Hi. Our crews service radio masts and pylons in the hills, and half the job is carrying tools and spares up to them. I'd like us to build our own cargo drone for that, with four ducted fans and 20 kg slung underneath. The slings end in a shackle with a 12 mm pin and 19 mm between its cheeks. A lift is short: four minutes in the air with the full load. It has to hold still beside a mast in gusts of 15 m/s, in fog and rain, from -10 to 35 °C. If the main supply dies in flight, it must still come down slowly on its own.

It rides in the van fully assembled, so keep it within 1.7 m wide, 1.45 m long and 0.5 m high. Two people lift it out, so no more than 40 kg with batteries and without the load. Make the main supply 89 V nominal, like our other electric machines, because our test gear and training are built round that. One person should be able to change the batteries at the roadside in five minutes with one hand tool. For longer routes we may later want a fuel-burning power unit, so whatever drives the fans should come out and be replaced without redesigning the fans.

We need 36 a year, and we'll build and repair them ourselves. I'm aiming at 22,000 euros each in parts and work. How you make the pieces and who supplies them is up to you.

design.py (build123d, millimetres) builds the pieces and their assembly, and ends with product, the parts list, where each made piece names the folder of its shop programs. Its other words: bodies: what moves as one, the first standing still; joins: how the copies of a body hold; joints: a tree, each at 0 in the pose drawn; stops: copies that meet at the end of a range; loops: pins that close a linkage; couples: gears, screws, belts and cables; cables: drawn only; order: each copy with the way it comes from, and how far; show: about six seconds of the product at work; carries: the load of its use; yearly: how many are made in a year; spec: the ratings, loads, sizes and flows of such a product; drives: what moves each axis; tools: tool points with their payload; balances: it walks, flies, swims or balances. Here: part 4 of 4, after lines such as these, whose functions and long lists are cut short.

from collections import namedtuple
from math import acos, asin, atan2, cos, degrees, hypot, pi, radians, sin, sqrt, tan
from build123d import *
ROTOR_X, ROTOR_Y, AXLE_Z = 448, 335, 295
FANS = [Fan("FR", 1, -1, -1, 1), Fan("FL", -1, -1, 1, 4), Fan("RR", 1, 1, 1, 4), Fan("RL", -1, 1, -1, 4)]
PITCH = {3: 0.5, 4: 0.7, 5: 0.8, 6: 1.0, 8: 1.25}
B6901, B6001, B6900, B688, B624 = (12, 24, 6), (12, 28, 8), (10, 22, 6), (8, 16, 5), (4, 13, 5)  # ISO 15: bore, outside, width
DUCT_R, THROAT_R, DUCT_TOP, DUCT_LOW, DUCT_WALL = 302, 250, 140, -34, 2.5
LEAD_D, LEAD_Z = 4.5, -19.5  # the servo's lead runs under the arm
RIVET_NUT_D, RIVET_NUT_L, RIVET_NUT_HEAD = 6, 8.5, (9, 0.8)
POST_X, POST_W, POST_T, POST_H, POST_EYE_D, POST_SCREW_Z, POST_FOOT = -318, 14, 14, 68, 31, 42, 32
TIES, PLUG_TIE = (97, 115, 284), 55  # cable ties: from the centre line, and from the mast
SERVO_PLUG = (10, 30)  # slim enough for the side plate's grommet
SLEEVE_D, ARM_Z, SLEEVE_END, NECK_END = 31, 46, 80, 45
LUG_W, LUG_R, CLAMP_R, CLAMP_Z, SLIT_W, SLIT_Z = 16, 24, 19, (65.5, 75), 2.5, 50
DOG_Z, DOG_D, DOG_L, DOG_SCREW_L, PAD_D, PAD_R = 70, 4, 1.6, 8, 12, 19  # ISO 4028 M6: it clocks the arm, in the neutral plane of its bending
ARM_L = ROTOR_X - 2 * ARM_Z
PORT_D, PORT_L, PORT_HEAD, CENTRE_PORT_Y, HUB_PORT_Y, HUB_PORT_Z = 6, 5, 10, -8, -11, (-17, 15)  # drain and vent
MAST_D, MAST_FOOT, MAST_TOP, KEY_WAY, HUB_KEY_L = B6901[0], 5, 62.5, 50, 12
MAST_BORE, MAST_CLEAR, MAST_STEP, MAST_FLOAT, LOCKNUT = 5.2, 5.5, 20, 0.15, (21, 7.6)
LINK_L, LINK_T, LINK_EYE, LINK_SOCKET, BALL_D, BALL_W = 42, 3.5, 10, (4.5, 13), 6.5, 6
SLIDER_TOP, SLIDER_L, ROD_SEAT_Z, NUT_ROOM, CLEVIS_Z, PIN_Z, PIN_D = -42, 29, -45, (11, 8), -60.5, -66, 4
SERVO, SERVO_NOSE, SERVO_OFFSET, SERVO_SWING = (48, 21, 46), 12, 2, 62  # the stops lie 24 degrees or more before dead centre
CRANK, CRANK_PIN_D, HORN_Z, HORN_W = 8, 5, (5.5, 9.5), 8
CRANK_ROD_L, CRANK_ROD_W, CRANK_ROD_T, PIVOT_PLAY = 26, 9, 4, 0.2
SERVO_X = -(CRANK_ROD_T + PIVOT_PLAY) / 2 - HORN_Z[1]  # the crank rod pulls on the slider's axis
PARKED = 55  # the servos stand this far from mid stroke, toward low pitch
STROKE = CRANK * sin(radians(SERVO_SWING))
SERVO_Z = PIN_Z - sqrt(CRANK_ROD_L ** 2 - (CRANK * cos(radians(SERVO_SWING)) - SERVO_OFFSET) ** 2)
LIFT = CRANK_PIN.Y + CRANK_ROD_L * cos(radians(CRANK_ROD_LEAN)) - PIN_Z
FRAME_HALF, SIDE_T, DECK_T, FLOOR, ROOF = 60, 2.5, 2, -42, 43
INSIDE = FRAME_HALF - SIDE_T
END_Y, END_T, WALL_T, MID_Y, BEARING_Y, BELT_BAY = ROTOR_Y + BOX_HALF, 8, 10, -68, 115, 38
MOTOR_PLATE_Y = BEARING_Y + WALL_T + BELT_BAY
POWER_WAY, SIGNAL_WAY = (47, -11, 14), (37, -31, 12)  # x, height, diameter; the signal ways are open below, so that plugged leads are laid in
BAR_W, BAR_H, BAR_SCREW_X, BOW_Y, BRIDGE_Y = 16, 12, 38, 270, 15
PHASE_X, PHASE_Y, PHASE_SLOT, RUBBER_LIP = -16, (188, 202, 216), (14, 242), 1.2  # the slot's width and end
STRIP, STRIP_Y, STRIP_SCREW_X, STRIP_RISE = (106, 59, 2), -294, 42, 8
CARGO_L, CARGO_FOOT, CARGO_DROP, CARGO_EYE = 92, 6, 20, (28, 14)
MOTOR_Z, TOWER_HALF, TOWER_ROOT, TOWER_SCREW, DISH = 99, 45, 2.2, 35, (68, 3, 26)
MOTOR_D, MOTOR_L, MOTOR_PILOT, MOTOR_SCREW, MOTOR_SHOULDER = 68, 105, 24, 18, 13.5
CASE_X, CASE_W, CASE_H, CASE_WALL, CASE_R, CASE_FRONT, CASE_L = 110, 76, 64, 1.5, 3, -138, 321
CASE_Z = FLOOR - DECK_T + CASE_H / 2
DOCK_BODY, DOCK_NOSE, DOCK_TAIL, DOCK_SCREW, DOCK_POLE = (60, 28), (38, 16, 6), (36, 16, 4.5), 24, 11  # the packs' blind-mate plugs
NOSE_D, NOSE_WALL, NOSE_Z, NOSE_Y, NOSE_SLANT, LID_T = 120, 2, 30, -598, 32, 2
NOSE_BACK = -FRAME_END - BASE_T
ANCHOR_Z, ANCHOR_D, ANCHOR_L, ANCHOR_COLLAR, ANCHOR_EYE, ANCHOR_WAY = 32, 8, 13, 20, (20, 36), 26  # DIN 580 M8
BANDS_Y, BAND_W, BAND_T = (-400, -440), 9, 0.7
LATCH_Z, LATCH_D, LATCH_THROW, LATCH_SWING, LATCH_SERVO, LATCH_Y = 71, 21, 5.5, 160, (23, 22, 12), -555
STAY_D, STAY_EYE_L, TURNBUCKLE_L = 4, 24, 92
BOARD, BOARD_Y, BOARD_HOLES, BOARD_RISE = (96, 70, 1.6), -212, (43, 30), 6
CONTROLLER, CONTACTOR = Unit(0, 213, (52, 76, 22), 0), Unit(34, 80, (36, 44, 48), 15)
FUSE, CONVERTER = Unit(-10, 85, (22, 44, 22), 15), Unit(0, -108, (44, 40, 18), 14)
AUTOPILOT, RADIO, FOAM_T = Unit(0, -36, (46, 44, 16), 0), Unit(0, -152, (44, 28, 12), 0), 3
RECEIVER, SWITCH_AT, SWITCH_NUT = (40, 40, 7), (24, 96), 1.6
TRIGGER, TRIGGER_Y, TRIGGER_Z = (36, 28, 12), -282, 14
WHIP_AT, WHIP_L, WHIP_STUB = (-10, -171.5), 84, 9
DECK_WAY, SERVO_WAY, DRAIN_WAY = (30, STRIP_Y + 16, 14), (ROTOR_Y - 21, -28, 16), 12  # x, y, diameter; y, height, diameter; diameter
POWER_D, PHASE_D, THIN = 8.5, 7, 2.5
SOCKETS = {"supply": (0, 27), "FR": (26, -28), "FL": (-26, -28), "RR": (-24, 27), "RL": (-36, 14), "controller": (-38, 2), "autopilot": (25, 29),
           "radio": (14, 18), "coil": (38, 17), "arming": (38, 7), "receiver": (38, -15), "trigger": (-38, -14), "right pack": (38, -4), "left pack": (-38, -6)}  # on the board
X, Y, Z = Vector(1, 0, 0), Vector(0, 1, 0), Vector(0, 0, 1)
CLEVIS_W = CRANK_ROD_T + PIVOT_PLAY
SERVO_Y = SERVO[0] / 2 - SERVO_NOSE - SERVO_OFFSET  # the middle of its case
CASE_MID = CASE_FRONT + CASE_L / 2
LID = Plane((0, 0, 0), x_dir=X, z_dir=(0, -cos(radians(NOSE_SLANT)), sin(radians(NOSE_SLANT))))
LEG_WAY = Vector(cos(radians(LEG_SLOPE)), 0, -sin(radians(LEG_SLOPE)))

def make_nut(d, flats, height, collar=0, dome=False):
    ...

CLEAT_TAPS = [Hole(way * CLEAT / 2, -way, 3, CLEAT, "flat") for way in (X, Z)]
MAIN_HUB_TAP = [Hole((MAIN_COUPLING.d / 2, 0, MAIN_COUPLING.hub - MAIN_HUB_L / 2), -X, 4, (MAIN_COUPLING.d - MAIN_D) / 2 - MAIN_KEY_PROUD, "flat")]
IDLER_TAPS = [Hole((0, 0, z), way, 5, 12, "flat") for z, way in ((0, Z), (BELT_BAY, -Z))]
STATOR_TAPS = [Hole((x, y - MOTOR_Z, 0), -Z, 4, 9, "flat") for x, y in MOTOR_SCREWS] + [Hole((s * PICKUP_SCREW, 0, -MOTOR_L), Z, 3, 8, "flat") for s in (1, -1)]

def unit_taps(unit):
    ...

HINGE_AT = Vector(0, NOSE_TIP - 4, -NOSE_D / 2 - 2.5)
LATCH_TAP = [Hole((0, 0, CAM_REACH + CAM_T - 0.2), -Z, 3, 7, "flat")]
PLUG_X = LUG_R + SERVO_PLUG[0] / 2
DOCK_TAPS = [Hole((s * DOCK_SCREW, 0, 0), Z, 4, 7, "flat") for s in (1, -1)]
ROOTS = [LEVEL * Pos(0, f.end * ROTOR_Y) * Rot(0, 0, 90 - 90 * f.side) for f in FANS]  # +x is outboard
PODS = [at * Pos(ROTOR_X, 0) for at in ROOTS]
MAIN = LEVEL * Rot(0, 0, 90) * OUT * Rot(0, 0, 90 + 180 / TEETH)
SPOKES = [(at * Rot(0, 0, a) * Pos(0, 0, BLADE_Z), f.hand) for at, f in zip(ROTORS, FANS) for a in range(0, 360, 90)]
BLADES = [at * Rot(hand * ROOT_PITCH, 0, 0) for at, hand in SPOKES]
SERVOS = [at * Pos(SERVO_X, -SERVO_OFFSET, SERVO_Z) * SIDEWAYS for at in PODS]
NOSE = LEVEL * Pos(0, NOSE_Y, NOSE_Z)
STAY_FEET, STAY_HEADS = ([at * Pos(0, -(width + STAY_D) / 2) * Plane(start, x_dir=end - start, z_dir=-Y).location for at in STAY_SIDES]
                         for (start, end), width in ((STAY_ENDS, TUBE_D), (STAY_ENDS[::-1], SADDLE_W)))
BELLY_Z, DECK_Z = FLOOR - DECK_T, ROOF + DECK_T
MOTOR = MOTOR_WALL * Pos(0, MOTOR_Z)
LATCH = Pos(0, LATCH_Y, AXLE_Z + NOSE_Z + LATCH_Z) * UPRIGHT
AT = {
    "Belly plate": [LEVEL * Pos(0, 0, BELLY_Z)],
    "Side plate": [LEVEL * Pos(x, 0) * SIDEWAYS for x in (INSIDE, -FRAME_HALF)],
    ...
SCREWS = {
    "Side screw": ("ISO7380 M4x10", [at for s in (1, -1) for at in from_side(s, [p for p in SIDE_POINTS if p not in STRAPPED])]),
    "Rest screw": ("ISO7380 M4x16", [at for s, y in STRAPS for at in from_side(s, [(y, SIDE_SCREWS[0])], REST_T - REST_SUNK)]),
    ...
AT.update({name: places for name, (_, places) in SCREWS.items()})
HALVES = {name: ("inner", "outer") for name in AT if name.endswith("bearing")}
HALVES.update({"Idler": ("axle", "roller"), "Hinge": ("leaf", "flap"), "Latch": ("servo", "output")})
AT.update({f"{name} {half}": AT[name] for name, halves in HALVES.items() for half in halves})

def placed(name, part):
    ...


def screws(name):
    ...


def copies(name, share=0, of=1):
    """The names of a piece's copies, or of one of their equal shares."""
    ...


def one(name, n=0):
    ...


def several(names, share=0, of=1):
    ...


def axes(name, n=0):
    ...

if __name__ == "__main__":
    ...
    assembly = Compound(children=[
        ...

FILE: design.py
        *placed("Switch nut", make_nut(6, 8, SWITCH_NUT)),  # Switch nut
        *screws("Side screw"),  # Side screw
        *screws("Rest screw"),  # Rest screw
        *screws("Strap screw"),  # Strap screw
        *screws("Belly screw"),  # Belly screw
        *screws("Unit screw"),  # Unit screw
        *screws("Sink screw"),  # Sink screw
        *screws("Stop screw"),  # Stop screw
        *screws("Plug screw"),  # Plug screw
        *screws("Cleat screw"),  # Cleat screw
        *screws("Corner screw"),  # Corner screw
        *screws("Deck screw"),  # Deck screw
        *screws("Guard screw"),  # Guard screw
        *screws("Bridge screw"),  # Bridge screw
        *screws("Cargo screw"),  # Cargo screw
        *screws("Bow screw"),  # Bow screw
        *screws("Tray screw"),  # Tray screw
        *screws("Cover screw"),  # Cover screw
        *screws("Board screw"),  # Board screw
        *screws("Motor screw"),  # Motor screw
        *screws("Pickup screw"),  # Pickup screw
        *screws("Tower screw"),  # Tower screw
        *screws("Cowl screw"),  # Cowl screw
        *screws("Idler screw"),  # Idler screw
        *screws("Housing screw"),  # Housing screw
        *screws("Centre screw"),  # Centre screw
        *screws("Carrier screw"),  # Carrier screw
        *screws("Plate screw"),  # Plate screw
        *screws("Clamp screw"),  # Clamp screw
        *screws("Cap screw"),  # Cap screw
        *screws("Servo screw"),  # Servo screw
        *screws("Strut screw"),  # Strut screw
        *screws("Foot screw"),  # Foot screw
        *screws("Bracket screw"),  # Bracket screw
        *screws("Eye screw"),  # Eye screw
        *screws("Spindle screw"),  # Spindle screw
        *screws("Pivot screw"),  # Pivot screw
        *screws("Blade bolt"),  # Blade bolt
        *screws("Box screw"),  # Box screw
        *screws("Nose screw"),  # Nose screw
        *screws("Main set screw"),  # Main set screw
        *screws("Cam screw"),  # Cam screw
        *screws("Stay bolt"),  # Stay bolt
        *screws("Saddle bolt"),  # Saddle bolt
    ])


# ================================================================ pieces
def thread(male, d, start, end, pitch=None):
    return {"male": male, "d": d, "pitch": pitch or PITCH[d], "from": list(start), "to": list(end)}


def tapped(holes):
    return [thread(False, h.d, h.at, Vector(h.at) + Vector(h.along) * h.depth) for h in holes]


def made(material, finish, *names):
    return {name: {"folder": name.lower().replace(" ", "_"), "material": material, "finish": finish} for name in names}


def bought(what, finish, material, grams, **more):
    return {"bought": what, "finish": finish, "material": material, "grams": grams, **more}


ALLOY, STRONG_ALLOY, BLACK, BRIGHT = "aluminium 6061-T6", "aluminium 7075-T6", "#1b1c1e anodised", "aluminium"
MOTOR_NAME = "brushless inrunner motor 68 x 105, 90 V 10.5 kW, 19 kW peak, wound to Kv 195, governed to 14400 rpm, with potted winding, sealed bearings, fan and a seat for a sensor magnet"
SERVO_NAME = "brushless CAN servo 24 V 1.47 N m, IP67, with 8 mm horn tapped M4"
LATCH_NAME = "micro servo 5 V 0.3 N m, IP67, with flatted output"
THRUST_NAME = "needle thrust bearing 8 x 16 x 3.5 with 2 mm plate, 9 kN static"
PARACHUTE_NAME = "packed rescue parachute with 30 N spring drogue and aramid cord riser"
IDLER_NAME = "ball-bearing belt tension roller 32 x 34 on a tapped axle, 18000 rpm"
LINK_NAME = "adjustable link M3 with two PTFE-lined ball ends and locknuts"
PIECES = {
    **made("PA6", "#c20f1c paint", "Duct"),
    **made(ALLOY, BLACK, "Belly plate", "Side plate", "Front deck", "Rear deck", "End bulkhead", "Mid bulkhead", "Bearing plate", "Motor plate", "Cross bar", "Cargo eye", "Tower spacer", "Box stop", "Tube saddle"),
    **made(ALLOY, BRIGHT, "Centre housing", "Input carrier", "Arm carrier", "Arm", "Duct bracket", "Hub housing", "Top cap", "Guide cap", "Servo plate", "Box rest", "Latch cam"),
    **made(STRONG_ALLOY, BRIGHT, "Arm shaft", "Mast sleeve", "Grip", "Crank rod", "Spider"),
    **made(STRONG_ALLOY, "polished aluminium", "Blade CCW", "Blade CW"),
    **made("aluminium 5052-H32", BLACK, "Strut", "Strut shim"),
    **made("aluminium 6063-T6", "#1d2226 paint", "Battery box"),
    **made(ALLOY, "#4d5c66 paint", "Bow", "Skid"),
    **made("case-hardening steel 16MnCr5", "steel", "Pinion", "Mast gear"),
    **made("alloy steel 42CrMo4", "zinc steel", "Mast", "Hub", "Blade weight", "Main shaft"),
    **made("stainless steel 303", "stainless steel", "Pitch rod"),
    **made("stainless steel 304", "stainless steel", "Box strap"),
    **made("phosphor bronze", "bronze", "Slider"),
    **made("acetal (POM)", "black plastic", "Box cap"),
    **made("PA12", "black plastic", "Cowl", "Belt guard", "Nose base", "Latch mount"),
    **made("PETG", "#c9a62a plastic", "Tray"),
    **made("phenolic laminate", "#d98a1a plastic", "Antenna cover"),
    **made("phenolic laminate", "#17181a plastic", "Nose tube"),
    **made("phenolic laminate", "#77767c plastic", "Nose lid"),
    **made("FR4", "green", "Board"),
    **{name: {"bought": size} for name, (size, _) in SCREWS.items()},
    **{f"{name} bearing {half}": {"bought": f"BEARING {size}"} for half in ("inner", "outer")
       for name, size in (("Pinion", 6901), ("Mast", 6901), ("Grip", 688), ("Rod", 624))},  # ordered sealed, 2RS, and greased for life
    **{f"{name} bearing {half}": {"bought": f"sealed ball bearing {size}-2RS", "finish": "steel", "material": "steel"} for half in ("inner", "outer")
       for name, size in (("Support", 6900), ("Main", 6001))},
    **{name: {"bought": size} for name, size in (("Cover post", "STANDOFF M4x10"), ("Board post", "STANDOFF M3x8"), ("Cover washer", "ISO7089 M4"), ("Cam washer", "ISO7089 M3"), ("Corner post", "STANDOFF M3x10"),
       ("Blade nut", "ISO7040 M5"), ("Rod nut", "ISO10511 M4"), ("Spider nut", "DIN1587 M4"), ("Slider pin", "ISO2338 4x24"), ("Driver pin", "ISO2338 4x40"), ("Trim washer", "ISO7089 M5"),
       ("Housing dowel", "ISO2338 5x14"), ("Stay nut", "ISO7040 M5"), ("Nose washer", "ISO7089 M4"), ("Hinge rivet", "RIVET 3x3"), ("Clinch nut", "CLINCH M4"),
       ("Carrier ring", "ORING 37x1.5"), ("Cap ring", "ORING 37x1.5"))},
    "Arming switch": bought("sealed locking toggle switch 28 V 3 A, M6 bush", "steel", "brass", 6, threads=[thread(True, 6, Z * 5, Z * -DECK_T, 0.75)]),
    **{name: bought("panel nut M6 x 0.75", "nickel", "brass", 0.4, threads=[thread(False, 6, Z * 0, Z * SWITCH_NUT, 0.75)]) for name in ("Switch nut", "Antenna nut")},
    "Antenna": bought("quarter-wave whip antenna 868 MHz with sealed bulkhead mount M6", "black plastic", "brass", 12, threads=[thread(True, 6, Z * WHIP_STUB, Z * 0, 0.75)]),
    "Duct insert": bought("blind rivet nut M4, flat head", BRIGHT, "aluminium", 0.6, set=True, threads=[thread(False, 4, Z * (-DUCT_WALL - 1.5), Z * -RIVET_NUT_L)]),
    "Deck cleat": bought("mounting cube 12, tapped M3", BLACK, "aluminium", 4, threads=tapped(CLEAT_TAPS)),
    "Arm screw": bought("set screw with dog point ISO 4028 M6x8", "blackened steel", "steel", 1.1, threads=[thread(True, 6, Z * 0, Z * (DOG_L - DOG_SCREW_L))]),
    "Drain plug": bought("magnetic drain plug M6 with seal", "stainless steel", "stainless steel 304", 2.4, threads=[thread(True, PORT_D, Z * 0, Z * -PORT_L)]),
    "Vent": bought("oil-repellent membrane vent M6 with seal", "stainless steel", "stainless steel 304", 3, threads=[thread(True, PORT_D, Z * 0, Z * -PORT_L)]),
    "Pinion seal": bought("radial shaft seal FKM 12 x 20 x 5", "brown rubber", "rubber FKM", 2),
    "Mast seal": bought("radial shaft seal FKM 15 x 21 x 3", "brown rubber", "rubber FKM", 1.2),
    "Seal race": bought("hardened and ground inner ring IR 12 x 15 x 12", "steel", "bearing steel 100Cr6", 5.8),
    "Spindle washer": bought("hardened washer 5.3 x 10 x 1.5", "blackened steel", "steel C45", 0.7),
    "Link": bought(LINK_NAME, "stainless steel", "stainless steel 304", 3.6),
    "Link ball": bought(LINK_NAME, "steel", "bearing steel 100Cr6", 0.8),
    "Mast nut": bought("self-locking slotted nut GUK 12 x 1", "zinc steel", "steel", 10, threads=[thread(False, MAST_D, Z * 0, Z * LOCKNUT[1], 1)]),
    "Motor stator": bought(MOTOR_NAME, BRIGHT, "aluminium", 1350, threads=tapped(STATOR_TAPS)),
    "Motor rotor": bought(MOTOR_NAME, "steel", "steel", 550),
    "Pickup magnet": bought("disc magnet 8 x 6, N42SH, magnetised across its diameter", "nickel", "steel", 2.3),
    "Speed pickup": bought("potted magnetic speed sensor 5 V, for a magnet on its axis", "black plastic", "PA6", 20),
    "Belt": bought("carbon-cord toothed belt HTD 400-5M-32, 16 kW", "black rubber", "rubber", 52),
    "Motor pulley": bought("toothed pulley HTD 20-5M-32, one flange, bore 10 with keyway", "steel", "steel C45", 155),
    "Main pulley": bought("hard-anodised toothed pulley HTD 48-5M-32, one flange, bore 12 with keyway", BRIGHT, "aluminium", 280),
    "Idler axle": bought(IDLER_NAME, "steel", "steel", 30, threads=tapped(IDLER_TAPS)),
    "Idler roller": bought(IDLER_NAME, BRIGHT, "aluminium", 62),
    "Motor key": bought("parallel key DIN 6885 A 3x3x25", "steel", "steel C45", 1.7),
    "Hub key": bought("parallel key DIN 6885 A 3x3x12", "steel", "steel C45", 0.8),
    "Gear key": bought("parallel key DIN 6885 A 3x3x10", "steel", "steel C45", 0.7),
    "Main key": bought("parallel key DIN 6885 A 4x4x25", "steel", "steel C45", 3),
    "Main hub": bought("long jaw coupling hub 30, bore 12 with keyway, tapped M4", BRIGHT, "aluminium", 47, threads=tapped(MAIN_HUB_TAP)),
    "Input hub": bought("jaw coupling hub 30, D bore 10", BRIGHT, "aluminium", 23),
    "Main insert": bought("jaw coupling insert 30, 64 Shore D, 16 N m", "green plastic", "TPU", 6),
    "Pinion hub": bought("jaw coupling hub 20, D bore 10", BRIGHT, "aluminium", 8),
    "Shaft hub": bought("jaw coupling hub 20, D bore 10", BRIGHT, "aluminium", 8),
    "Arm insert": bought("jaw coupling insert 20, 64 Shore D, 6 N m", "green plastic", "TPU", 2),
    "Pinion circlip": bought("circlip DIN 471 12x1", "blackened steel", "spring steel", 0.5, flexible=True),
    "Slider circlip": bought("snap ring for bores SB 13, without lugs", "blackened steel", "spring steel", 0.3, flexible=True),
    "Thrust bearing inner": bought(THRUST_NAME, "steel", "bearing steel 100Cr6", 3.2),
    "Thrust bearing outer": bought(THRUST_NAME, "steel", "bearing steel 100Cr6", 2.2),
    "Grip shim": bought("shim ring 8 x 10.4 x 0.5", "steel", "steel", 0.15),
    "Servo case": bought(SERVO_NAME, BLACK, "aluminium", 124),
    "Servo horn": bought(SERVO_NAME, BRIGHT, "aluminium", 6, threads=[thread(False, 4, (CRANK, 0, HORN_Z[1]), (CRANK, 0, HORN_Z[0]))]),
    "Crank pin": bought("socket shoulder screw 5 x 4, M4", "steel", "steel", 2, threads=[thread(True, 4, Z * -CLEVIS_W, Z * (HORN_Z[0] - HORN_Z[1] - CLEVIS_W))]),
    "Latch servo": bought(LATCH_NAME, "black plastic", "PA6", 12),
    "Latch output": bought(LATCH_NAME, BRIGHT, "aluminium", 2, threads=tapped(LATCH_TAP)),
    "Hinge leaf": bought("stainless strap hinge 14 x 30", "stainless steel", "stainless steel 304", 5),
    "Hinge flap": bought("stainless strap hinge 14 x 30", "stainless steel", "stainless steel 304", 4),
    "Band clamp": bought("worm-drive band clamp 110-130 x 9", "stainless steel", "stainless steel 304", 30, flexible=True),
    "Parachute": bought(PARACHUTE_NAME, "orange fabric", "fabric", 750),
    "Anchor": bought("eye bolt DIN 580 M8", "zinc steel", "steel", 50, threads=[thread(True, ANCHOR_D, Z * 0, Z * -ANCHOR_L)]),
    "Bridle": bought(PARACHUTE_NAME, "black twine", "fabric", 0.5, flexible=True),
    "Cable tie": bought("cable tie 4 x 150", "black plastic", "PA6", 0.5, flexible=True),
    "Plug tie": bought("cable tie 4 x 200", "black plastic", "PA6", 0.7, flexible=True),
    "Servo plug": bought("sealed round connector pair M8, 4 poles, 5 A", "black plastic", "PA6", 6),
    "Skid plug": bought("rubber tube plug 22", "dark grey rubber", "rubber", 5),
    "Lead grommet": bought("rubber grommet 16 x 2.5", "black rubber", "rubber", 0.6),
    "Deck grommet": bought("rubber grommet 14 x 2", "black rubber", "rubber", 0.5),
    "Edge trim": bought("rubber edge trim for 2 mm sheet", "black rubber", "rubber", 2),
    "Stay eye": bought("swage eye for 2 mm wire", "stainless steel", "stainless steel 316", 4),
    "Turnbuckle": bought("swage turnbuckle with eye and locknuts for 2 mm wire", "stainless steel", "stainless steel 316", 18),
    "Battery": bought("lithium polymer pack 12S 44.4 V 12 Ah 25C, with protection, balancer and thermistors on isolated CAN, and sunk touch-proof socket", "blue plastic", "PVC", 3000),
    "Motor controller": bought("potted brushless motor controller 120 V 150 A, 300 A peak, CAN, with governor, current sensor, and 0.3 K/W heat sink with IP67 fan", BLACK, "aluminium", 560),
    "Contactor": bought("sealed DC contactor 120 V 250 A with precharge, coil 24 V 4 W", "black plastic", "PBT-GF30", 190, threads=tapped(unit_taps(CONTACTOR))),
    "Main fuse": bought("sealed holder with two fuses 125 V, 160 A and 8 A", "black plastic", "PBT-GF30", 60, threads=tapped(unit_taps(FUSE))),
    "Converter": bought("potted DC converter 60-110 V to 24 V 10 A, 20 A peak", BRIGHT, "aluminium", 85, threads=tapped(unit_taps(CONVERTER))),
    "Battery pad": bought("self-adhesive soft foam 3 mm, 5 kPa, faced with slip film", "grey foam", "foam", 1.5),
    "Rest pad": bought("self-adhesive foam 3 mm, strip", "black foam", "foam", 0.2),
    "Box gasket": bought("closed-cell EPDM foam ring 2 x 3", "black foam", "foam", 0.2),
    "Pack plug": bought("floating blind-mate battery plug 200 A, 300 A peak, 2 power and 4 signal poles", "black plastic", "PBT-GF30", 55, threads=tapped(DOCK_TAPS)),
    "Plug gasket": bought("self-adhesive closed-cell EPDM foam gasket 3 mm", "black foam", "foam", 0.3),
    "Parachute trigger": bought("sealed parachute trigger with its own protected cell and thermistor, inertial sensors, barometer and 5 V servo output, self-adhesive", "dark grey plastic", "ABS", 24),
    "Foam pad": bought("self-adhesive damping foam 3 mm", "grey foam", "foam", 1),
    "Autopilot": bought("sealed autopilot 5 V 2.5 W with gyros, accelerometers and barometer", "dark grey plastic", "ABS", 45),
    "Radio": bought("sealed command and telemetry radio 5 V 2 W, self-adhesive", "dark grey plastic", "ABS", 30),
    "Satellite receiver": bought("sealed satellite receiver with compass 5 V 0.5 W, self-adhesive", "black plastic", "ABS", 22),
}

# ================================================================ mechanism
TURNING = ["Pinion", "Pinion bearing inner", "Pinion circlip"]
BODIES = {
    "frame": ["Belly plate-1"],
    "motor": several(["Motor rotor", "Pickup magnet", "Motor pulley", "Motor key", "Support bearing inner"]),
    "idler": ["Idler roller-1"],
    "main shaft": several(["Main shaft", "Main pulley", "Main key", "Main bearing inner", "Main hub", "Main set screw", "Main insert", "Input hub"]) + several(TURNING, 4, 5),
    "lid": ["Nose lid-1", "Hinge flap-1"] + copies("Hinge rivet", 1, 2),
    "latch": several(["Latch output", "Latch cam", "Cam washer", "Cam screw"]),
}


def joint(name, on, at, axis, kind="hinge", **more):
    return {"name": name, "type": kind, "on": on, "moves": name, "at": list(at), "axis": list(axis), **more}


JOINTS = [joint("motor", "frame", MOTOR.position, Y), joint("idler", "frame", AT["Idler"][0].position, Y), joint("main shaft", "frame", MAIN.position, Y),
          joint("latch", "frame", LATCH.position, Y, range=[0, LATCH_SWING]),
          joint("lid", "frame", NOSE.position + HINGE_AT, X, range=[0, 100], after={"latch": LATCH_SWING}, holds_by="load")]
COUPLES = [{"follows": "main shaft", "drive": "motor", "between": ["Main pulley-1", "Motor pulley-1"], "belt": "Belt-1"},
           {"follows": "idler", "drive": "motor", "between": ["Idler roller-1", "Motor pulley-1"], "belt": "Belt-1", "crossed": True}]
DRIVES = [{"joint": "motor", "by": ["Motor stator-1", "Motor rotor-1"], "rated": 7, "peak": 12.7, "speed": 86400},
          {"joint": "latch", "by": ["Latch servo-1", "Latch output-1"], "rated": 0.1, "peak": 0.3, "speed": 500}]
LOOPS, STOPS, TRAVEL = [], [], [-STROKE - LIFT, STROKE - LIFT]


def blade(n):
    """The n-th of the sixteen blades."""
    hand = SPOKES[n][1]
    return one("Blade CCW" if hand > 0 else "Blade CW", sum(h == hand for _, h in SPOKES[:n]))


for k, fan in enumerate(FANS):
    shaft, rotor, servo, rod, slider, spider = (f"{part} {fan.name}" for part in ("arm shaft", "rotor", "pitch", "crank rod", "slider", "spider"))
    pod, crank = Plane(PODS[k]), axes("Crank rod", k)
    BODIES[shaft] = several(TURNING, k, 5) + several(["Pinion hub", "Arm insert", "Shaft hub", "Arm shaft"], k, 4)
    BODIES[rotor] = several(["Mast", "Mast bearing inner", "Mast gear", "Gear key", "Mast sleeve", "Seal race", "Hub key", "Hub", "Mast nut",
                             "Grip bearing inner", "Thrust bearing inner", "Grip shim", "Spindle washer", "Spindle screw"], k, 4)
    BODIES[servo], BODIES[rod] = several(["Servo horn", "Crank pin"], k, 4), copies("Crank rod", k, 4)
    BODIES[slider] = several(["Slider", "Slider pin", "Slider circlip", "Rod bearing outer"], k, 4)
    BODIES[spider] = several(["Spider", "Spider nut", "Driver pin", "Pitch rod", "Rod bearing inner", "Rod nut"], k, 4) + several(["Link ball", "Pivot screw"], k, 4)[1::2]
    JOINTS += [joint(shaft, "frame", ROOTS[k].position, pod.x_dir), joint(rotor, "frame", pod.origin, Z),
               joint(servo, "frame", SERVOS[k].position, -pod.x_dir, range=[PARKED - SERVO_SWING, PARKED + SERVO_SWING]), joint(rod, servo, crank.origin + crank.z_dir * CRANK_ROD_T / 2, pod.x_dir),
               joint(slider, "frame", pod.origin + Z * (PIN_Z + LIFT), Z, "slide", range=TRAVEL), joint(spider, rotor, pod.origin, Z, "slide", range=TRAVEL)]
    STOPS += [{"joint": slider, "at": end, "between": [one("Slider pin", k), one("Guide cap", k)]} for end in TRAVEL]
    COUPLES += [{"follows": shaft, "drive": "main shaft", "ratio": fan.end, "between": [one("Pinion", 2 * k), one("Pinion", 8 + k // 2)]},
                {"follows": rotor, "drive": shaft, "ratio": fan.side, "between": [one("Mast gear", k), one("Pinion", 2 * k + 1)]}]
    DRIVES.append({"joint": servo, "by": [one("Servo case", k), one("Servo horn", k)], "rated": 1.47, "peak": 4.51, "speed": 857})
    LOOPS += [{"between": [rod, slider], "at": list(crank.from_local_coords((0, CRANK_ROD_L, CRANK_ROD_T / 2))), "axis": list(pod.x_dir)},
              {"between": [slider, spider], "at": list(axes("Rod bearing", k).origin + Z * B624[2] / 2), "axis": list(Z)}]
    for n in range(4 * k, 4 * k + 4):
        grip, link, eye = f"blade {fan.name}{n % 4 + 1}", f"link {fan.name}{n % 4 + 1}", axes("Link", n)
        BODIES[grip] = several(["Grip", "Grip bearing outer", "Thrust bearing outer", "Blade weight", "Blade bolt", "Trim washer", "Blade nut"], n, 16)
        BODIES[grip] += [blade(n), one("Link ball", 2 * n), one("Pivot screw", 2 * n)]
        BODIES[link] = [one("Link", n)]
        JOINTS += [joint(grip, rotor, BLADES[n].position, eye.z_dir * fan.hand), joint(link, grip, eye.origin, eye.z_dir)]
        LOOPS.append({"between": [link, spider], "at": list(eye.from_local_coords((0, LINK_L, 0))), "axis": list(eye.z_dir)})


def joined(first, second, how, count=None):
    """Joins the copies of one piece, in equal shares, to the first copies of another."""
    count = count or len(AT[second])
    return [[copy, one(second, n), how] for n in range(count) for copy in copies(first, n, count)]


CARRIER_NAMES = copies("Arm carrier") + copies("Input carrier")
JOINS = joined("Pinion bearing inner", "Pinion", "press") + joined("Pinion circlip", "Pinion", "snap") + joined("Pinion hub", "Pinion", "press", 8)
JOINS += [[ring_, carrier, "press"] for n, carrier in enumerate(CARRIER_NAMES) for ring_ in several(["Pinion bearing outer", "Pinion seal"], n, 10)]
JOINS += [[one("Input hub", n), one("Pinion", 8 + n), "press"] for n in range(2)]
JOINS += joined("Main bearing inner", "Main shaft", "press") + joined("Support bearing inner", "Motor rotor", "press") + joined("Support bearing outer", "Bearing plate", "press")
JOINS += [[one("Main bearing outer", n), one(wall), "press"] for n, wall in enumerate(("Mid bulkhead", "Bearing plate", "Motor plate"))]
JOINS += [[one(ring_, 2 * k + n), one(cap, k), "press"] for ring_ in ("Mast bearing outer", "Mast seal") for k in range(4) for n, cap in enumerate(("Guide cap", "Top cap"))]
JOINS += joined("Mast bearing inner", "Mast", "press") + joined("Seal race", "Mast", "press") + joined("Rod bearing outer", "Slider", "press")
JOINS += [[one("Grip bearing outer", 2 * n), grip, "press"] for n, grip in enumerate(copies("Grip"))]

JOINS += joined("Shaft hub", "Arm shaft", "press") + joined("Driver pin", "Spider", "press")
JOINS += joined("Slider circlip", "Slider", "snap") + joined("Slider pin", "Slider", "press") + joined("Housing dowel", "Centre housing", "press")
JOINS += joined("Arm carrier", "Arm", "clamp") + joined("Duct bracket", "Arm", "clamp") + joined("Cable tie", "Arm", "tie")
JOINS += joined("Plug tie", "Servo plug", "tie") + [[tie, carrier, "tie"] for tie, carrier in zip(copies("Plug tie"), copies("Arm carrier")[1::2])]
JOINS += joined("Duct insert", "Duct", "stake") + joined("Pickup magnet", "Motor rotor", "glue")
JOINS += joined("Board post", "Belly plate", "press") + joined("Clinch nut", "Belly plate", "press")  # self-clinching
JOINS += joined("Cover post", "Front deck", "press") + joined("Corner post", "Front deck", "press")
JOINS += joined("Band clamp", "Nose tube", "clamp") + joined("Nose tube", "Nose base", "glue") + joined("Bridle", "Anchor", "tie")
JOINS += [[rivet, leaf, "stake"] for n, leaf in enumerate(("Hinge leaf-1", "Hinge flap-1")) for rivet in copies("Hinge rivet", n, 2)]
JOINS += joined("Latch mount", "Nose tube", "glue") + joined("Latch servo", "Latch mount", "glue") + joined("Skid plug", "Skid", "press")
JOINS += joined("Lead grommet", "Side plate", "snap") + joined("Deck grommet", "Front deck", "snap") + joined("Edge trim", "Rear deck", "glue")
JOINS += [[bow, skid, "weld"] for bow in copies("Bow") for skid in copies("Skid")]  # TIG, all round
JOINS += joined("Battery pad", "Battery", "glue") + joined("Rest pad", "Box rest", "glue") + joined("Plug gasket", "Pack plug", "glue") + [["Parachute trigger-1", "Side plate-2", "glue"]]
JOINS += joined("Foam pad", "Belly plate", "glue") + joined("Autopilot", "Foam pad", "glue") + joined("Radio", "Belly plate", "glue") + joined("Satellite receiver", "Front deck", "glue")


# ================================================================ order of assembly
def put(names, way=None, travel=40):
    names = [names] if isinstance(names, str) else list(names)
    return {"put": names, "from": list(way), "travel": travel} if way else {"put": names}


def driven(names, travel=45):
    """Steps for screws and the like, each of which comes down its own axis."""
    ways = {}
    for copy in names:
        name, _, number = copy.rpartition("-")
        ways.setdefault(tuple(round(v, 6) + 0.0 for v in axes(name, int(number) - 1).z_dir), []).append(copy)
    return [put(batch, way, travel) for way, batch in ways.items()]


def pair(name, n, way, travel=40):
    return put([one(f"{name} {half}", n) for half in HALVES[name]], way, travel)


def group(name, steps, way, travel):
    """Built aside, then brought in."""
    return [{"group": name, "steps": steps}, put("@" + name, way, travel)]


def pinion_steps(n):
    """The first bearing is pressed on the bare pinion, and both drop into the carrier, warmed to 80 C; the second is pressed by both rings, with the gear's face on the anvil."""
    out = axes("Pinion", n).z_dir
    hub, insert = (one("Pinion hub", n), one("Arm insert", n)) if n < 8 else (one("Input hub", n - 8), one("Main insert", n - 8))
    steps = [put(CARRIER_NAMES[n]), put(one("Carrier ring", n), -out, 15), put(one("Pinion seal", n), -out, 15),
             *group(f"pinion shaft {n + 1}", [put(one("Pinion", n)), pair("Pinion bearing", 2 * n, out)], -out, 45),
             pair("Pinion bearing", 2 * n + 1, out, 45), put(one("Pinion circlip", n), out), put(hub, out), put(insert, out)]
    return group(f"pinion {n + 1}", steps, out, 30)


def centre_steps(e):
    steps = [put(one("Centre housing", e))]
    for n in (8 + e, 4 * e, 4 * e + 2):
        steps += pinion_steps(n)
    out = axes("End bulkhead", e).z_dir
    steps += driven(copies("Centre screw", e, 2)) + [put(copies("Housing dowel", e, 2), out), put(one("End bulkhead", e), out)] + driven(copies("Housing screw", e, 2))
    steps += driven([one("Drain plug", 4 + e), one("Vent", 4 + e)], 15)
    return group(f"centre gearbox {e + 1}", steps, out, 90)


def belt_steps():
    """The speed pickup and its magnet go on after the bearing plate, so that an anvil backs the motor's shaft while its support bearing is pressed on."""
    steps = [put("Motor plate-1"), pair("Main bearing", 2, -Y), put(["Motor stator-1", "Motor rotor-1"], Y, 60), *driven(copies("Motor screw")),
             put("Motor key-1", X, 10), put("Motor pulley-1", -Y, 50), put("Belt-1", -Y, 50),
             *group("main shaft", [put("Main shaft-1"), put("Main key-1", axes("Main key").x_dir, 10), put("Main pulley-1", Y, 160)], -Y, 130),
             put(copies("Tower spacer"), -Y), *driven(copies("Tower screw", 1, 2)), pair("Idler", 0, -Y), *driven(["Idler screw-2"]),
             *group("bearing plate", [put("Bearing plate-1"), pair("Main bearing", 1, Y), pair("Support bearing", 0, Y)], -Y, 400), *driven(copies("Tower screw", 0, 2) + ["Idler screw-1"]),
             put("Pickup magnet-1", Y), put("Speed pickup-1", Y), *driven(copies("Pickup screw")), *group("mid bulkhead", [put("Mid bulkhead-1"), pair("Main bearing", 0, -Y)], -Y, 220),
             put(copies("Main key")[1:], axes("Main key").x_dir, 10), put("Main hub-1", -Y, 50), put("Main hub-2", Y, 50), *driven(copies("Main set screw"), 20)]
    return group("belt stage", steps, Z, 100)


def side_steps(n):
    out, mine = X * (1 - 2 * n), lambda piece: copies(piece, n, 2)
    steps = [put(mine("Side plate")), put(mine("Box stop") + mine("Pack plug"), out), put(mine("Plug gasket"), out), *driven(mine("Stop screw") + mine("Plug screw")),
             *driven(mine("Lead grommet"), 10), put(mine("Deck cleat") + ["Parachute trigger-1"] * n, -out), *driven([one("Cleat screw", n)])]
    return group(f"side {n + 1}", steps, out, 40)


def box_steps(n):
    out = X * (1 - 2 * n)
    steps = [put(one("Battery box", n)), *group(f"pack {n + 1}", [put(one("Battery", n)), put(one("Battery pad", n), Z)], Y, CASE_L)]
    for k, way in ((2 * n, Y), (2 * n + 1, -Y)):
        steps += group(f"box cap {k + 1}", [put(one("Box cap", k)), put(one("Box gasket", k), -way)], way, 40)
    return [put(copies("Box rest", n, 2), out), put(copies("Rest pad", n, 2), out), *driven(copies("Rest screw", n, 2)),
            *group(f"side box {n + 1}", steps + driven(copies("Box screw", n, 2)), out, 60), put(copies("Box strap", n, 2), out, 150)]


def grip_steps(n):
    out, bolt = axes("Spindle screw", n).z_dir, axes("Blade bolt", n).z_dir
    grip = [put(one("Grip", n)), pair("Grip bearing", 2 * n, -out, 10), put([one("Link", n)] + copies("Link ball", n, 16), out), put(one("Pivot screw", 2 * n), out)]
    stack = [pair("Thrust bearing", n, out), put(one("Grip shim", n), out), pair("Grip bearing", 2 * n + 1, out), put(one("Spindle washer", n), out), put(one("Spindle screw", n), out)]
    return [*group(f"grip {n + 1}", grip, out, 30), *stack, put(blade(n), out, 30), *driven(copies("Blade weight", n, 16), 12),
            put(one("Blade bolt", n), bolt, 50), put(one("Trim washer", n), -bolt, 20), put(one("Blade nut", n), -bolt, 20)]


def cap_steps(cap, n, inward):
    return [put(cap), put(one("Cap ring", n), inward, 10), put(one("Mast seal", n), inward, 15), pair("Mast bearing", n, inward)]


def fan_steps(k):
    out, name, keyway = Plane(PODS[k]).x_dir, FANS[k].name, axes("Mast", k).x_dir
    mine = lambda piece: copies(piece, k, 4)
    clamped = lambda n: driven([one("Arm screw", n)] + copies("Clamp screw", n, 8))
    shaft = [put(mine("Arm shaft")), put(one("Shaft hub", 2 * k), -out), put(one("Shaft hub", 2 * k + 1), out)]
    duct = [put(mine("Duct")), *driven(mine("Duct insert"), 10), put(mine("Duct bracket"), axes("Bracket screw", k).z_dir), *driven(mine("Bracket screw"))]
    gear, sleeve = [put(mine("Gear key"), keyway, 10), put(mine("Mast gear"), Z, 100)], [put(mine("Mast sleeve"), Z, 100)]
    mast = [put(mine("Mast")), *group(f"guide cap {name}", cap_steps(mine("Guide cap"), 2 * k, Z), Z, 150), *(gear + sleeve if FANS[k].side < 0 else sleeve + gear)]
    pod = [put(mine("Hub housing")), *group(f"mast {name}", mast, -Z, 100), *group(f"top cap {name}", cap_steps(mine("Top cap"), 2 * k + 1, -Z), Z, 50), *driven(mine("Cap screw")),
           put(mine("Seal race"), Z), put(mine("Hub key"), keyway, 10), *pinion_steps(2 * k + 1), *driven(mine("Carrier screw")), *driven([one("Drain plug", k), one("Vent", k)], 15)]
    head = [put(mine("Hub"))] + [step for n in range(4 * k, 4 * k + 4) for step in grip_steps(n)]
    slider = [put(mine("Pitch rod")), pair("Rod bearing", k, -Z), put(mine("Rod nut"), -Z), put(mine("Slider"), -Z), put(mine("Slider circlip"), Z, 140)]
    servo = [put(mine("Servo plate")), put(mine("Servo case") + mine("Servo horn"), out), *driven(mine("Servo screw"))]
    return [*group(f"arm shaft {name}", shaft, out, 40), put(mine("Arm"), out, ARM_L), *clamped(2 * k), *group(f"duct {name}", duct, out, 290),
            {"group": f"pod {name}", "steps": pod}, {"put": [f"@pod {name}"], "path": [list(out * 45), list(Z * -250)]}, *clamped(2 * k + 1),
            put(mine("Strut"), -Z, 60), put(mine("Strut shim"), -Z), *driven(mine("Strut screw") + mine("Foot screw") + mine("Eye screw")),
            *group(f"head {name}", head, Z, 150), put(mine("Mast nut"), Z),
            *group(f"pitch rod {name}", slider, -Z, 180), put(mine("Crank rod"), -Z), put(mine("Slider pin"), out, 30),
            {"group": f"servo {name}", "steps": servo}, {"put": [f"@servo {name}"], "path": [list(out * -6), list(Z * -100)]}, *driven(mine("Plate screw") + mine("Crank pin")),
            *group(f"spider {name}", [put(mine("Spider")), put(mine("Driver pin"), -Z, 10)], Z, 50), put(mine("Spider nut"), Z), *driven(mine("Pivot screw")[1::2], 20),
            put(mine("Servo plug"), -Z), {"put": mine("Cable tie") + mine("Plug tie"), "in_place": "tied"}]


BRIDGE_ENDS = [copy for copy, at in zip(copies("Side screw"), AT["Side screw"]) if abs(at.position.Y - BRIDGE_Y) < 1]
NOSE_STEPS = [put("Nose tube-1"), put(copies("Band clamp"), Y, 100), put("Nose lid-1", LID.z_dir), pair("Hinge", 0, (0, -0.7071, -0.7071)), *driven(copies("Hinge rivet"), 10),
              put("Latch mount-1", Z), pair("Latch", 0, -Y), put("Latch cam-1", -Y), put("Cam washer-1", -Y), *driven(copies("Cam screw"))]
ORDER = [
    put("Belly plate-1"), put(copies("Board post"), -Z, 15), put(copies("Clinch nut"), Z), put("Antenna-1", -Z), put("Antenna nut-1", Z), put(copies("Cross bar")[:3], Z),
    put(["Board-1", "Contactor-1", "Main fuse-1", "Converter-1", "Foam pad-1", "Radio-1"], Z), put("Autopilot-1", Z), *driven(copies("Board screw") + copies("Unit screw")),
    *belt_steps(), *centre_steps(0), *centre_steps(1), *driven(copies("Belly screw")), put("Motor controller-1", -Z), *driven(copies("Sink screw")),
    *side_steps(0), *side_steps(1), *driven([c for c in copies("Side screw") if c not in BRIDGE_ENDS]), put("Cross bar-4", Z), *driven(BRIDGE_ENDS),
    {"group": "front deck", "steps": [put("Front deck-1"), put(several(["Cover post", "Corner post", "Arming switch"]), -Z, 20), put(several(["Switch nut", "Deck grommet"]), Z)]},
    {"put": ["@front deck"], "path": [list(Y * -8), list(Z * 130)]}, {"group": "rear deck", "steps": [put("Rear deck-1"), put("Edge trim-1", -Y, 80)]},
    {"put": ["@rear deck"], "path": [list(Z * 3), list(Y * 240)]}, *driven(copies("Deck screw") + copies("Bridge screw") + copies("Cleat screw", 1, 2)),
    put("Cowl-1", Y, 130), *driven(copies("Cowl screw")), put("Belt guard-1", Z, 110), *driven(copies("Guard screw")),
    put("Tray-1", Z), *driven(copies("Tray screw")), put("Satellite receiver-1", Z), put("Antenna cover-1", Z), put(copies("Cover washer"), Z), *driven(several(["Cover screw", "Corner screw"])),
    put("Cargo eye-1", -Z), *driven(copies("Cargo screw")), *box_steps(0), *box_steps(1), *driven(copies("Strap screw")),
    put(copies("Tube saddle"), -Z), *driven(copies("Bow screw")),
    *group("landing gear", [put(copies("Bow")), put("Skid-1", LEG_WAY), put("Skid-2", (-LEG_WAY.X, 0, LEG_WAY.Z)), *driven(copies("Skid plug"))], -Z, 40),
    *driven(several(["Turnbuckle", "Stay eye"]), 15), *driven(several(["Stay bolt", "Saddle bolt"]), 50), *driven(copies("Stay nut"), 15),
    put("Nose base-1", -Y), put(copies("Nose washer"), -Y, 90), *driven(copies("Nose screw") + copies("Anchor"), 100),
    put(["Parachute-1", "Bridle-1"], -Y, 100),  # the riser is hitched on before the pack is pushed home
    *group("nose", NOSE_STEPS, -Y, 200),
    *[step for k in range(4) for step in fan_steps(k)],
]


# ================================================================ cables
def lead(d, finish, *points):
    """A cable through points measured from the main shaft's middle; its end spans give its directions there."""
    points = [Vector(p) for p in points]
    spans = [(b - a).normalized() for a, b in zip(points, points[1:])]
    ways = [spans[0]] + [(a + b).normalized() for a, b in zip(spans, spans[1:])] + [spans[-1]]
    return {"d": d, "finish": finish, "through": [["frame", list(p + Z * AXLE_Z), list(way)] for p, way in zip(points, ways)]}


def plug(socket, d, toward, rise=9):
    """Up from a socket of the board, and bent over along y."""
    x, y = SOCKETS[socket]
    foot, bend = Vector(x, BOARD_Y + y, FLOOR + BOARD_RISE + BOARD[2]), 3.6 * d
    return [foot] + [foot + Z * (rise + bend * sin(radians(a))) + Y * (toward * bend * (1 - cos(radians(a)))) for a in (0, 45, 90)]


def passing(way, side, y, dx=0, dz=0):
    """Straight through one of the cable ways of a cross wall."""
    return [(side * way[0] + dx, y + s * (WALL_T / 2 + 2), way[1] + dz) for s in (-1, 1)]


def aft(way, side, dx=0, dz=0):
    """Through the belt bay."""
    return [passing(way, side, BEARING_Y, dx, dz)[0], passing(way, side, MOTOR_PLATE_Y, dx, dz)[1]]


def rear_lead(socket, d, dx, dz, bar, rise=9):
    """From the board through the left notches to the rear bay; bar: its height over the middle cross bar."""
    x = dx - SIGNAL_WAY[0]
    return [*plug(socket, d, 1, rise), *passing(SIGNAL_WAY, -1, MID_Y, dx, dz), (x, 0, bar), *aft(SIGNAL_WAY, -1, dx, dz)]


def pack_lead(socket, side, dx, dz):
    """A pack's signals: from the board past the other leads, and over the middle cross bar to the foot of its plug."""
    return lead(THIN, DARK, *plug(socket, THIN, 1, 30), (side * 48, BOARD_Y + 40, -4), (side * 47, -130, -30), *passing(SIGNAL_WAY, side, MID_Y, dx, dz), (side * 44, -12, OVER_BAR), (side * 43, 11, OVER_BAR + 1),
                (side * 46, CASE_MID - 3, CASE_Z - 8), (side * DOCK_X, CASE_MID, CASE_Z - 5))


def arm_run(fan):
    """Out through the side plate, along the arm and under the duct's trailing edge to the servo's plug."""
    aside, under, end = SERVO_WAY[0] - ROTOR_Y, DUCT_LOW - LEAD_D, ROTOR_X - ARM_Z - SERVO_PLUG[1]
    run = [(INSIDE - 12, aside - 2, SERVO_WAY[1]), (FRAME_HALF, aside, SERVO_WAY[1]), (SLEEVE_END - 2, -11, -LUG_R - 3), (TIES[0] - 7, -2, LEAD_Z - 1.5), (TIES[0] + 3, 0, LEAD_Z),
           (TIES[1] - 3, 0, LEAD_Z), (TIES[1] + 6, 0, LEAD_Z - 2), (ROTOR_X + POST_X, 0, -LUG_R - 4), (ROTOR_X - DUCT_R + 6, 0, under), (ROTOR_X - THROAT_R, 0, under),
           (TIES[2] - 20, 0, LEAD_Z - 1), (TIES[2], 0, LEAD_Z), (TIES[2] + 20, 0, LEAD_Z - 0.5), (end - 15, 0, -PLUG_X), (end, 0, -PLUG_X)]
    return [(fan.side * x, fan.end * (ROTOR_Y + y), z) for x, y, z in run]


def pigtail(pod):
    """From the plug through the servo plate's fork to the servo's back."""
    back, top = SERVO_X - SERVO[2] + 6, SERVO_Z + SERVO[1] / 2
    run = [(-ARM_Z, 0, -PLUG_X), (-39, 0, -31), (-33.5, 0, -36), (-31, 0, -44), (-32.5, 2, -52), (-38, 4, -60), (back + 5, SERVO_Y - 3, top + 12), (back, SERVO_Y, top)]
    return lead(LEAD_D, DARK, *[(pod * Pos(*p)).position - Z * AXLE_Z for p in run])


DOCK_X, LINK_Y, POLE_Y = INSIDE - DOCK_TAIL[2], CASE_MID - DOCK_POLE, CASE_MID + DOCK_POLE
RED, DARK = "red rubber", "black rubber"
CONTROLLER_X, CONTROLLER_TOP = CONTROLLER.size[0] / 2, FLOOR + CONTROLLER.size[2]
FUSE_FRONT, CONTACTOR_FRONT = FUSE.y - FUSE.size[1] / 2, CONTACTOR.y - CONTACTOR.size[1] / 2
OVER_BAR, NOSE_TOP, TRIGGER_FACE = FLOOR + BAR_H + 4, NOSE_Z + NOSE_D / 2, TRIGGER[2] - INSIDE

# Rails
#   88.8 V (100.8 V charged), 127 A in hover, 230 A for 30 s: two 12S packs in series, 160 A slow fuse, contactor with precharge, motor controller;
#   16 mm2 silicone wire, without slack between fixed terminals. Taking either box off cuts all power; its socket also charges it. Nothing is bonded to the frame.
#   24 V, 10 A: converter, on its own 8 A fuse ahead of the contactor. On the board each servo has a 5 A fuse, the contactor's coil 1 A and the avionics 2 A.
#   5 V, 2 A: the board's regulator, behind a diode and a capacitor that bridge the clearing of another fuse; autopilot, radio, satellite receiver and the packs' CAN.
#   Rescue: the trigger's own cell, which the 5 V only tops up, feeds its sensors and the latch servo.
# Every lead but those at 88.8 V holds all the cores of its unit.
# Drivers and inputs
#   Motor: the controller, three 10 mm2 phase leads with bullet plugs. Speed pickup: the controller's governor input.
#   Pitch servos, controller, packs, satellite receiver: CAN bus from the autopilot, over the board. Radio: the autopilot's serial port; coaxial lead to the whip.
#   Latch servo: the trigger, which fires on a fall, a tumble, a dead supply in flight or the autopilot's command, and first switches the contactor off.
#   Contactor coil: the board's transistor, in series with the arming switch; the switch or the remote stop opens the contactor, and the avionics stay powered.
CABLES = [
    lead(POWER_D, DARK, *[(x, LINK_Y, z) for x, z in ((DOCK_X, CASE_Z), (DOCK_X - 8, CASE_Z - 0.5), (0, OVER_BAR + 1), (8 - DOCK_X, CASE_Z - 0.5), (-DOCK_X, CASE_Z))]),
    lead(POWER_D, RED, (DOCK_X, POLE_Y, CASE_Z), (DOCK_X - 15, POLE_Y - 1, CASE_Z - 3), (22, POLE_Y - 1, -21), (10, POLE_Y + 2, -25), (0, POLE_Y + 9, -28), (FUSE.x + 3, FUSE_FRONT - 11, -30), (FUSE.x, FUSE_FRONT, -30)),
    lead(POWER_D, RED, (FUSE.x + FUSE.size[0] / 2, FUSE.y + 5, -30), (CONTACTOR.x - CONTACTOR.size[0] / 2, FUSE.y + 5, -30)),
    lead(POWER_D, RED, (POWER_WAY[0], CONTACTOR_FRONT + CONTACTOR.size[1], POWER_WAY[1]), *aft(POWER_WAY, 1), (46, 180, -12), (39, 198, -18), (CONTROLLER_X, 212, -26)),
    lead(POWER_D, DARK, *[(x, y, CASE_Z) for x, y in ((-DOCK_X, POLE_Y), (-43, POLE_Y + 3.5), (-35, POLE_Y + 10), (-30, 52), (-28.5, 61), (-31, 72), (-38, 85), (-44.5, 97))],
         *aft(POWER_WAY, -1), (-46, 180, -12), (-39, 198, -18), (-CONTROLLER_X, 212, -26)),
    *[lead(PHASE_D, DARK, (PHASE_X, y, CONTROLLER_TOP), (PHASE_X, y, ROOF), (PHASE_X, y, MOTOR_Z - sqrt(MOTOR_D ** 2 / 4 - PHASE_X ** 2))) for y in PHASE_Y],
    lead(THIN, DARK, *[(0, MOTOR_PLATE_Y + WALL_T / 2 + MOTOR_L + 13, MOTOR_Z - drop) for drop in (9, 30)], (-3, 278, 56), (PHASE_X + 2, 248, 53), (PHASE_X, 233, ROOF),
         (-21, 230, 20), (-21, 230, CONTROLLER_TOP)),
    lead(THIN, RED, (FUSE.x - 8, FUSE_FRONT, -23), (FUSE.x - 9, 50, -20), (-24, LINK_Y + 8, -8), (-30, -10, -8), *passing(POWER_WAY, -1, MID_Y, 3)[::-1], (-34, -92, -16), (-CONVERTER.size[0] / 2, -100, -26)),
    lead(THIN, DARK, (-DOCK_X, POLE_Y - 6, CASE_Z + 6), (-46, POLE_Y - 10, -4), (-44, LINK_Y, -3), (-49, -30, -9), *passing(POWER_WAY, -1, MID_Y, -3)[::-1], (-38, -102, -13), (-CONVERTER.size[0] / 2, -112, -26)),
    pack_lead("right pack", 1, 3.5, -3),
    pack_lead("left pack", -1, -3, -5),
    lead(4, DARK, *plug("supply", 4, 1, 4), (0, -146, -21), (0, CONVERTER.y - CONVERTER.size[1] / 2, -30)),
    *[lead(LEAD_D, DARK, *plug(fan.name, LEAD_D, -1), (fan.side * 28, -BOW_Y - 12, -20), (fan.side * 34, -BOW_Y - 33, -27), *arm_run(fan)) for fan in FANS[:2]],
    lead(LEAD_D, DARK, *rear_lead("RR", LEAD_D, 2.4, 0, OVER_BAR), (-34, 240, -30), (-26, BOW_Y - 4, OVER_BAR), (-10, BOW_Y + 13, OVER_BAR), (25, 303, -30), *arm_run(FANS[2])),
    lead(LEAD_D, DARK, *rear_lead("RL", LEAD_D, -2.4, 0, OVER_BAR), (-39, 240, -30), (-35, BOW_Y, OVER_BAR), (-34, BOW_Y + 30, -27), *arm_run(FANS[3])),
    *[pigtail(pod) for pod in PODS],
    lead(THIN, DARK, *rear_lead("controller", THIN, 0, 3.9, OVER_BAR + 4, 23), (-34, 180, -26), (-CONTROLLER_X, 186, -25)),
    lead(3.5, DARK, *plug("autopilot", 3.5, 1), *passing(SIGNAL_WAY, 1, MID_Y, -3), (31, -48, -31), (AUTOPILOT.size[0] / 2, -38, -31)),
    lead(THIN, DARK, *plug("coil", THIN, 1), *passing(SIGNAL_WAY, 1, MID_Y, 0.5, -2), (35, 0, OVER_BAR), (35, CONTACTOR_FRONT, -30)),
    lead(THIN, DARK, *plug("arming", THIN, 1, 17), *passing(SIGNAL_WAY, 1, MID_Y, 1, 2), (39, 0, OVER_BAR + 1), (39, POLE_Y + 2, OVER_BAR + 1), (38, 49, -12), (33, 55, 10),
         (SWITCH_AT[0], SWITCH_AT[1] - 14, 18), (*SWITCH_AT, ROOF + DECK_T - 18)),
    lead(THIN, DARK, *[(WHIP_AT[0], WHIP_AT[1] + along, BELLY_Z + WHIP_STUB + up) for along, up in ((0, 0), (0, 8), (3, 15), (10, 18), (17, 15), (20, 9))], (WHIP_AT[0], WHIP_AT[1] + 20.5, FLOOR + RADIO.size[2])),
    lead(THIN, DARK, *plug("radio", THIN, 1), (14, RADIO.y - RADIO.size[1] / 2 + 4, FLOOR + RADIO.size[2])),
    lead(THIN, DARK, *plug("receiver", THIN, -1, 14), (34, DECK_WAY[1] + 8, 8), (*DECK_WAY[:2], ROOF - 3), (27, DECK_WAY[1] - 4, DECK_Z + 3), (RECEIVER[0] / 2, STRIP_Y + 4, DECK_Z + 4)),
    lead(3, DARK, *plug("trigger", 3, -1, 26), *[(TRIGGER_FACE - TRIGGER[2] / 2, TRIGGER_Y + TRIGGER[0] / 2 + back, TRIGGER_Z - 6) for back in (6, 0)]),
    lead(3, DARK, (TRIGGER_FACE, DECK_WAY[1], 18), (TRIGGER_FACE + 7, DECK_WAY[1] + 1, 20), (-DECK_WAY[0] - 2, DECK_WAY[1] + 4, 29), (-DECK_WAY[0], DECK_WAY[1] + 3, ROOF - 2),
         (-30, DECK_WAY[1] - 7, DECK_Z + 4.5), (-30, DECK_WAY[1] - 20, DECK_Z + 5), (-28, -335, DECK_Z + 5), (-24, -352, 70), (-21, -362, NOSE_TOP - 3),
         *[(-20, y, NOSE_TOP - 1) for y in (NOSE_BACK - 4, *BANDS_Y)], (-6, LATCH_Y + 60, NOSE_TOP + 4), *[(0, LATCH_Y + LATCH_SERVO[1] + back, NOSE_Z + LATCH_Z) for back in (8, 0)]),
    *[lead(2, "stainless steel", *[(at * Pos(length, 0)).position - Z * AXLE_Z for at, length in ((foot, TURNBUCKLE_L), (head, STAY_EYE_L))])
      for foot, head in zip(STAY_FEET, STAY_HEADS)],  # the landing gear's wire stays, which carry no current
]


def pitches(*angles):
    return {f"pitch {fan.name}": angle for fan, angle in zip(FANS, angles)}


product = {
    "name": "Four-duct variable-pitch cargo drone",
    "yearly": 36,
    "pieces": PIECES,
    "bodies": BODIES,
    "joins": JOINS,
    "joints": JOINTS,
    "stops": STOPS,
    "loops": LOOPS,
    "couples": COUPLES,
    "drives": DRIVES,
    "tools": [{"on": "Cargo eye-1", "at": [0, 0, AXLE_Z + BELLY_Z - CARGO_DROP], "payload_kg": 20}],
    "balances": True,
    "cables": CABLES,
    "order": ORDER,
    "show": [
        {"move": {"motor": 400, **pitches(30, 30, 30, 30)}, "seconds": 1},
        {"move": {"motor": 1300, **pitches(110, 110, 110, 110)}, "seconds": 1.2, "steady": True},
        {"move": {"motor": 2050, **pitches(110, 65, 110, 65)}, "seconds": 1, "steady": True},
        {"move": {"motor": 2800, **pitches(65, 65, 110, 110)}, "seconds": 1, "steady": True},
        {"move": {"motor": 3550, **pitches(110, 65, 65, 110)}, "seconds": 1, "steady": True},
        {"move": {"motor": 4000, **pitches(0, 0, 0, 0)}, "seconds": 1}],
    "carries": [{"on": ["Cargo eye-1"], "newtons": 200}],
    "spec": {"size": [2 * (ROTOR_X + DUCT_R), None, None], "grams": 37000, "volts": 89},
}
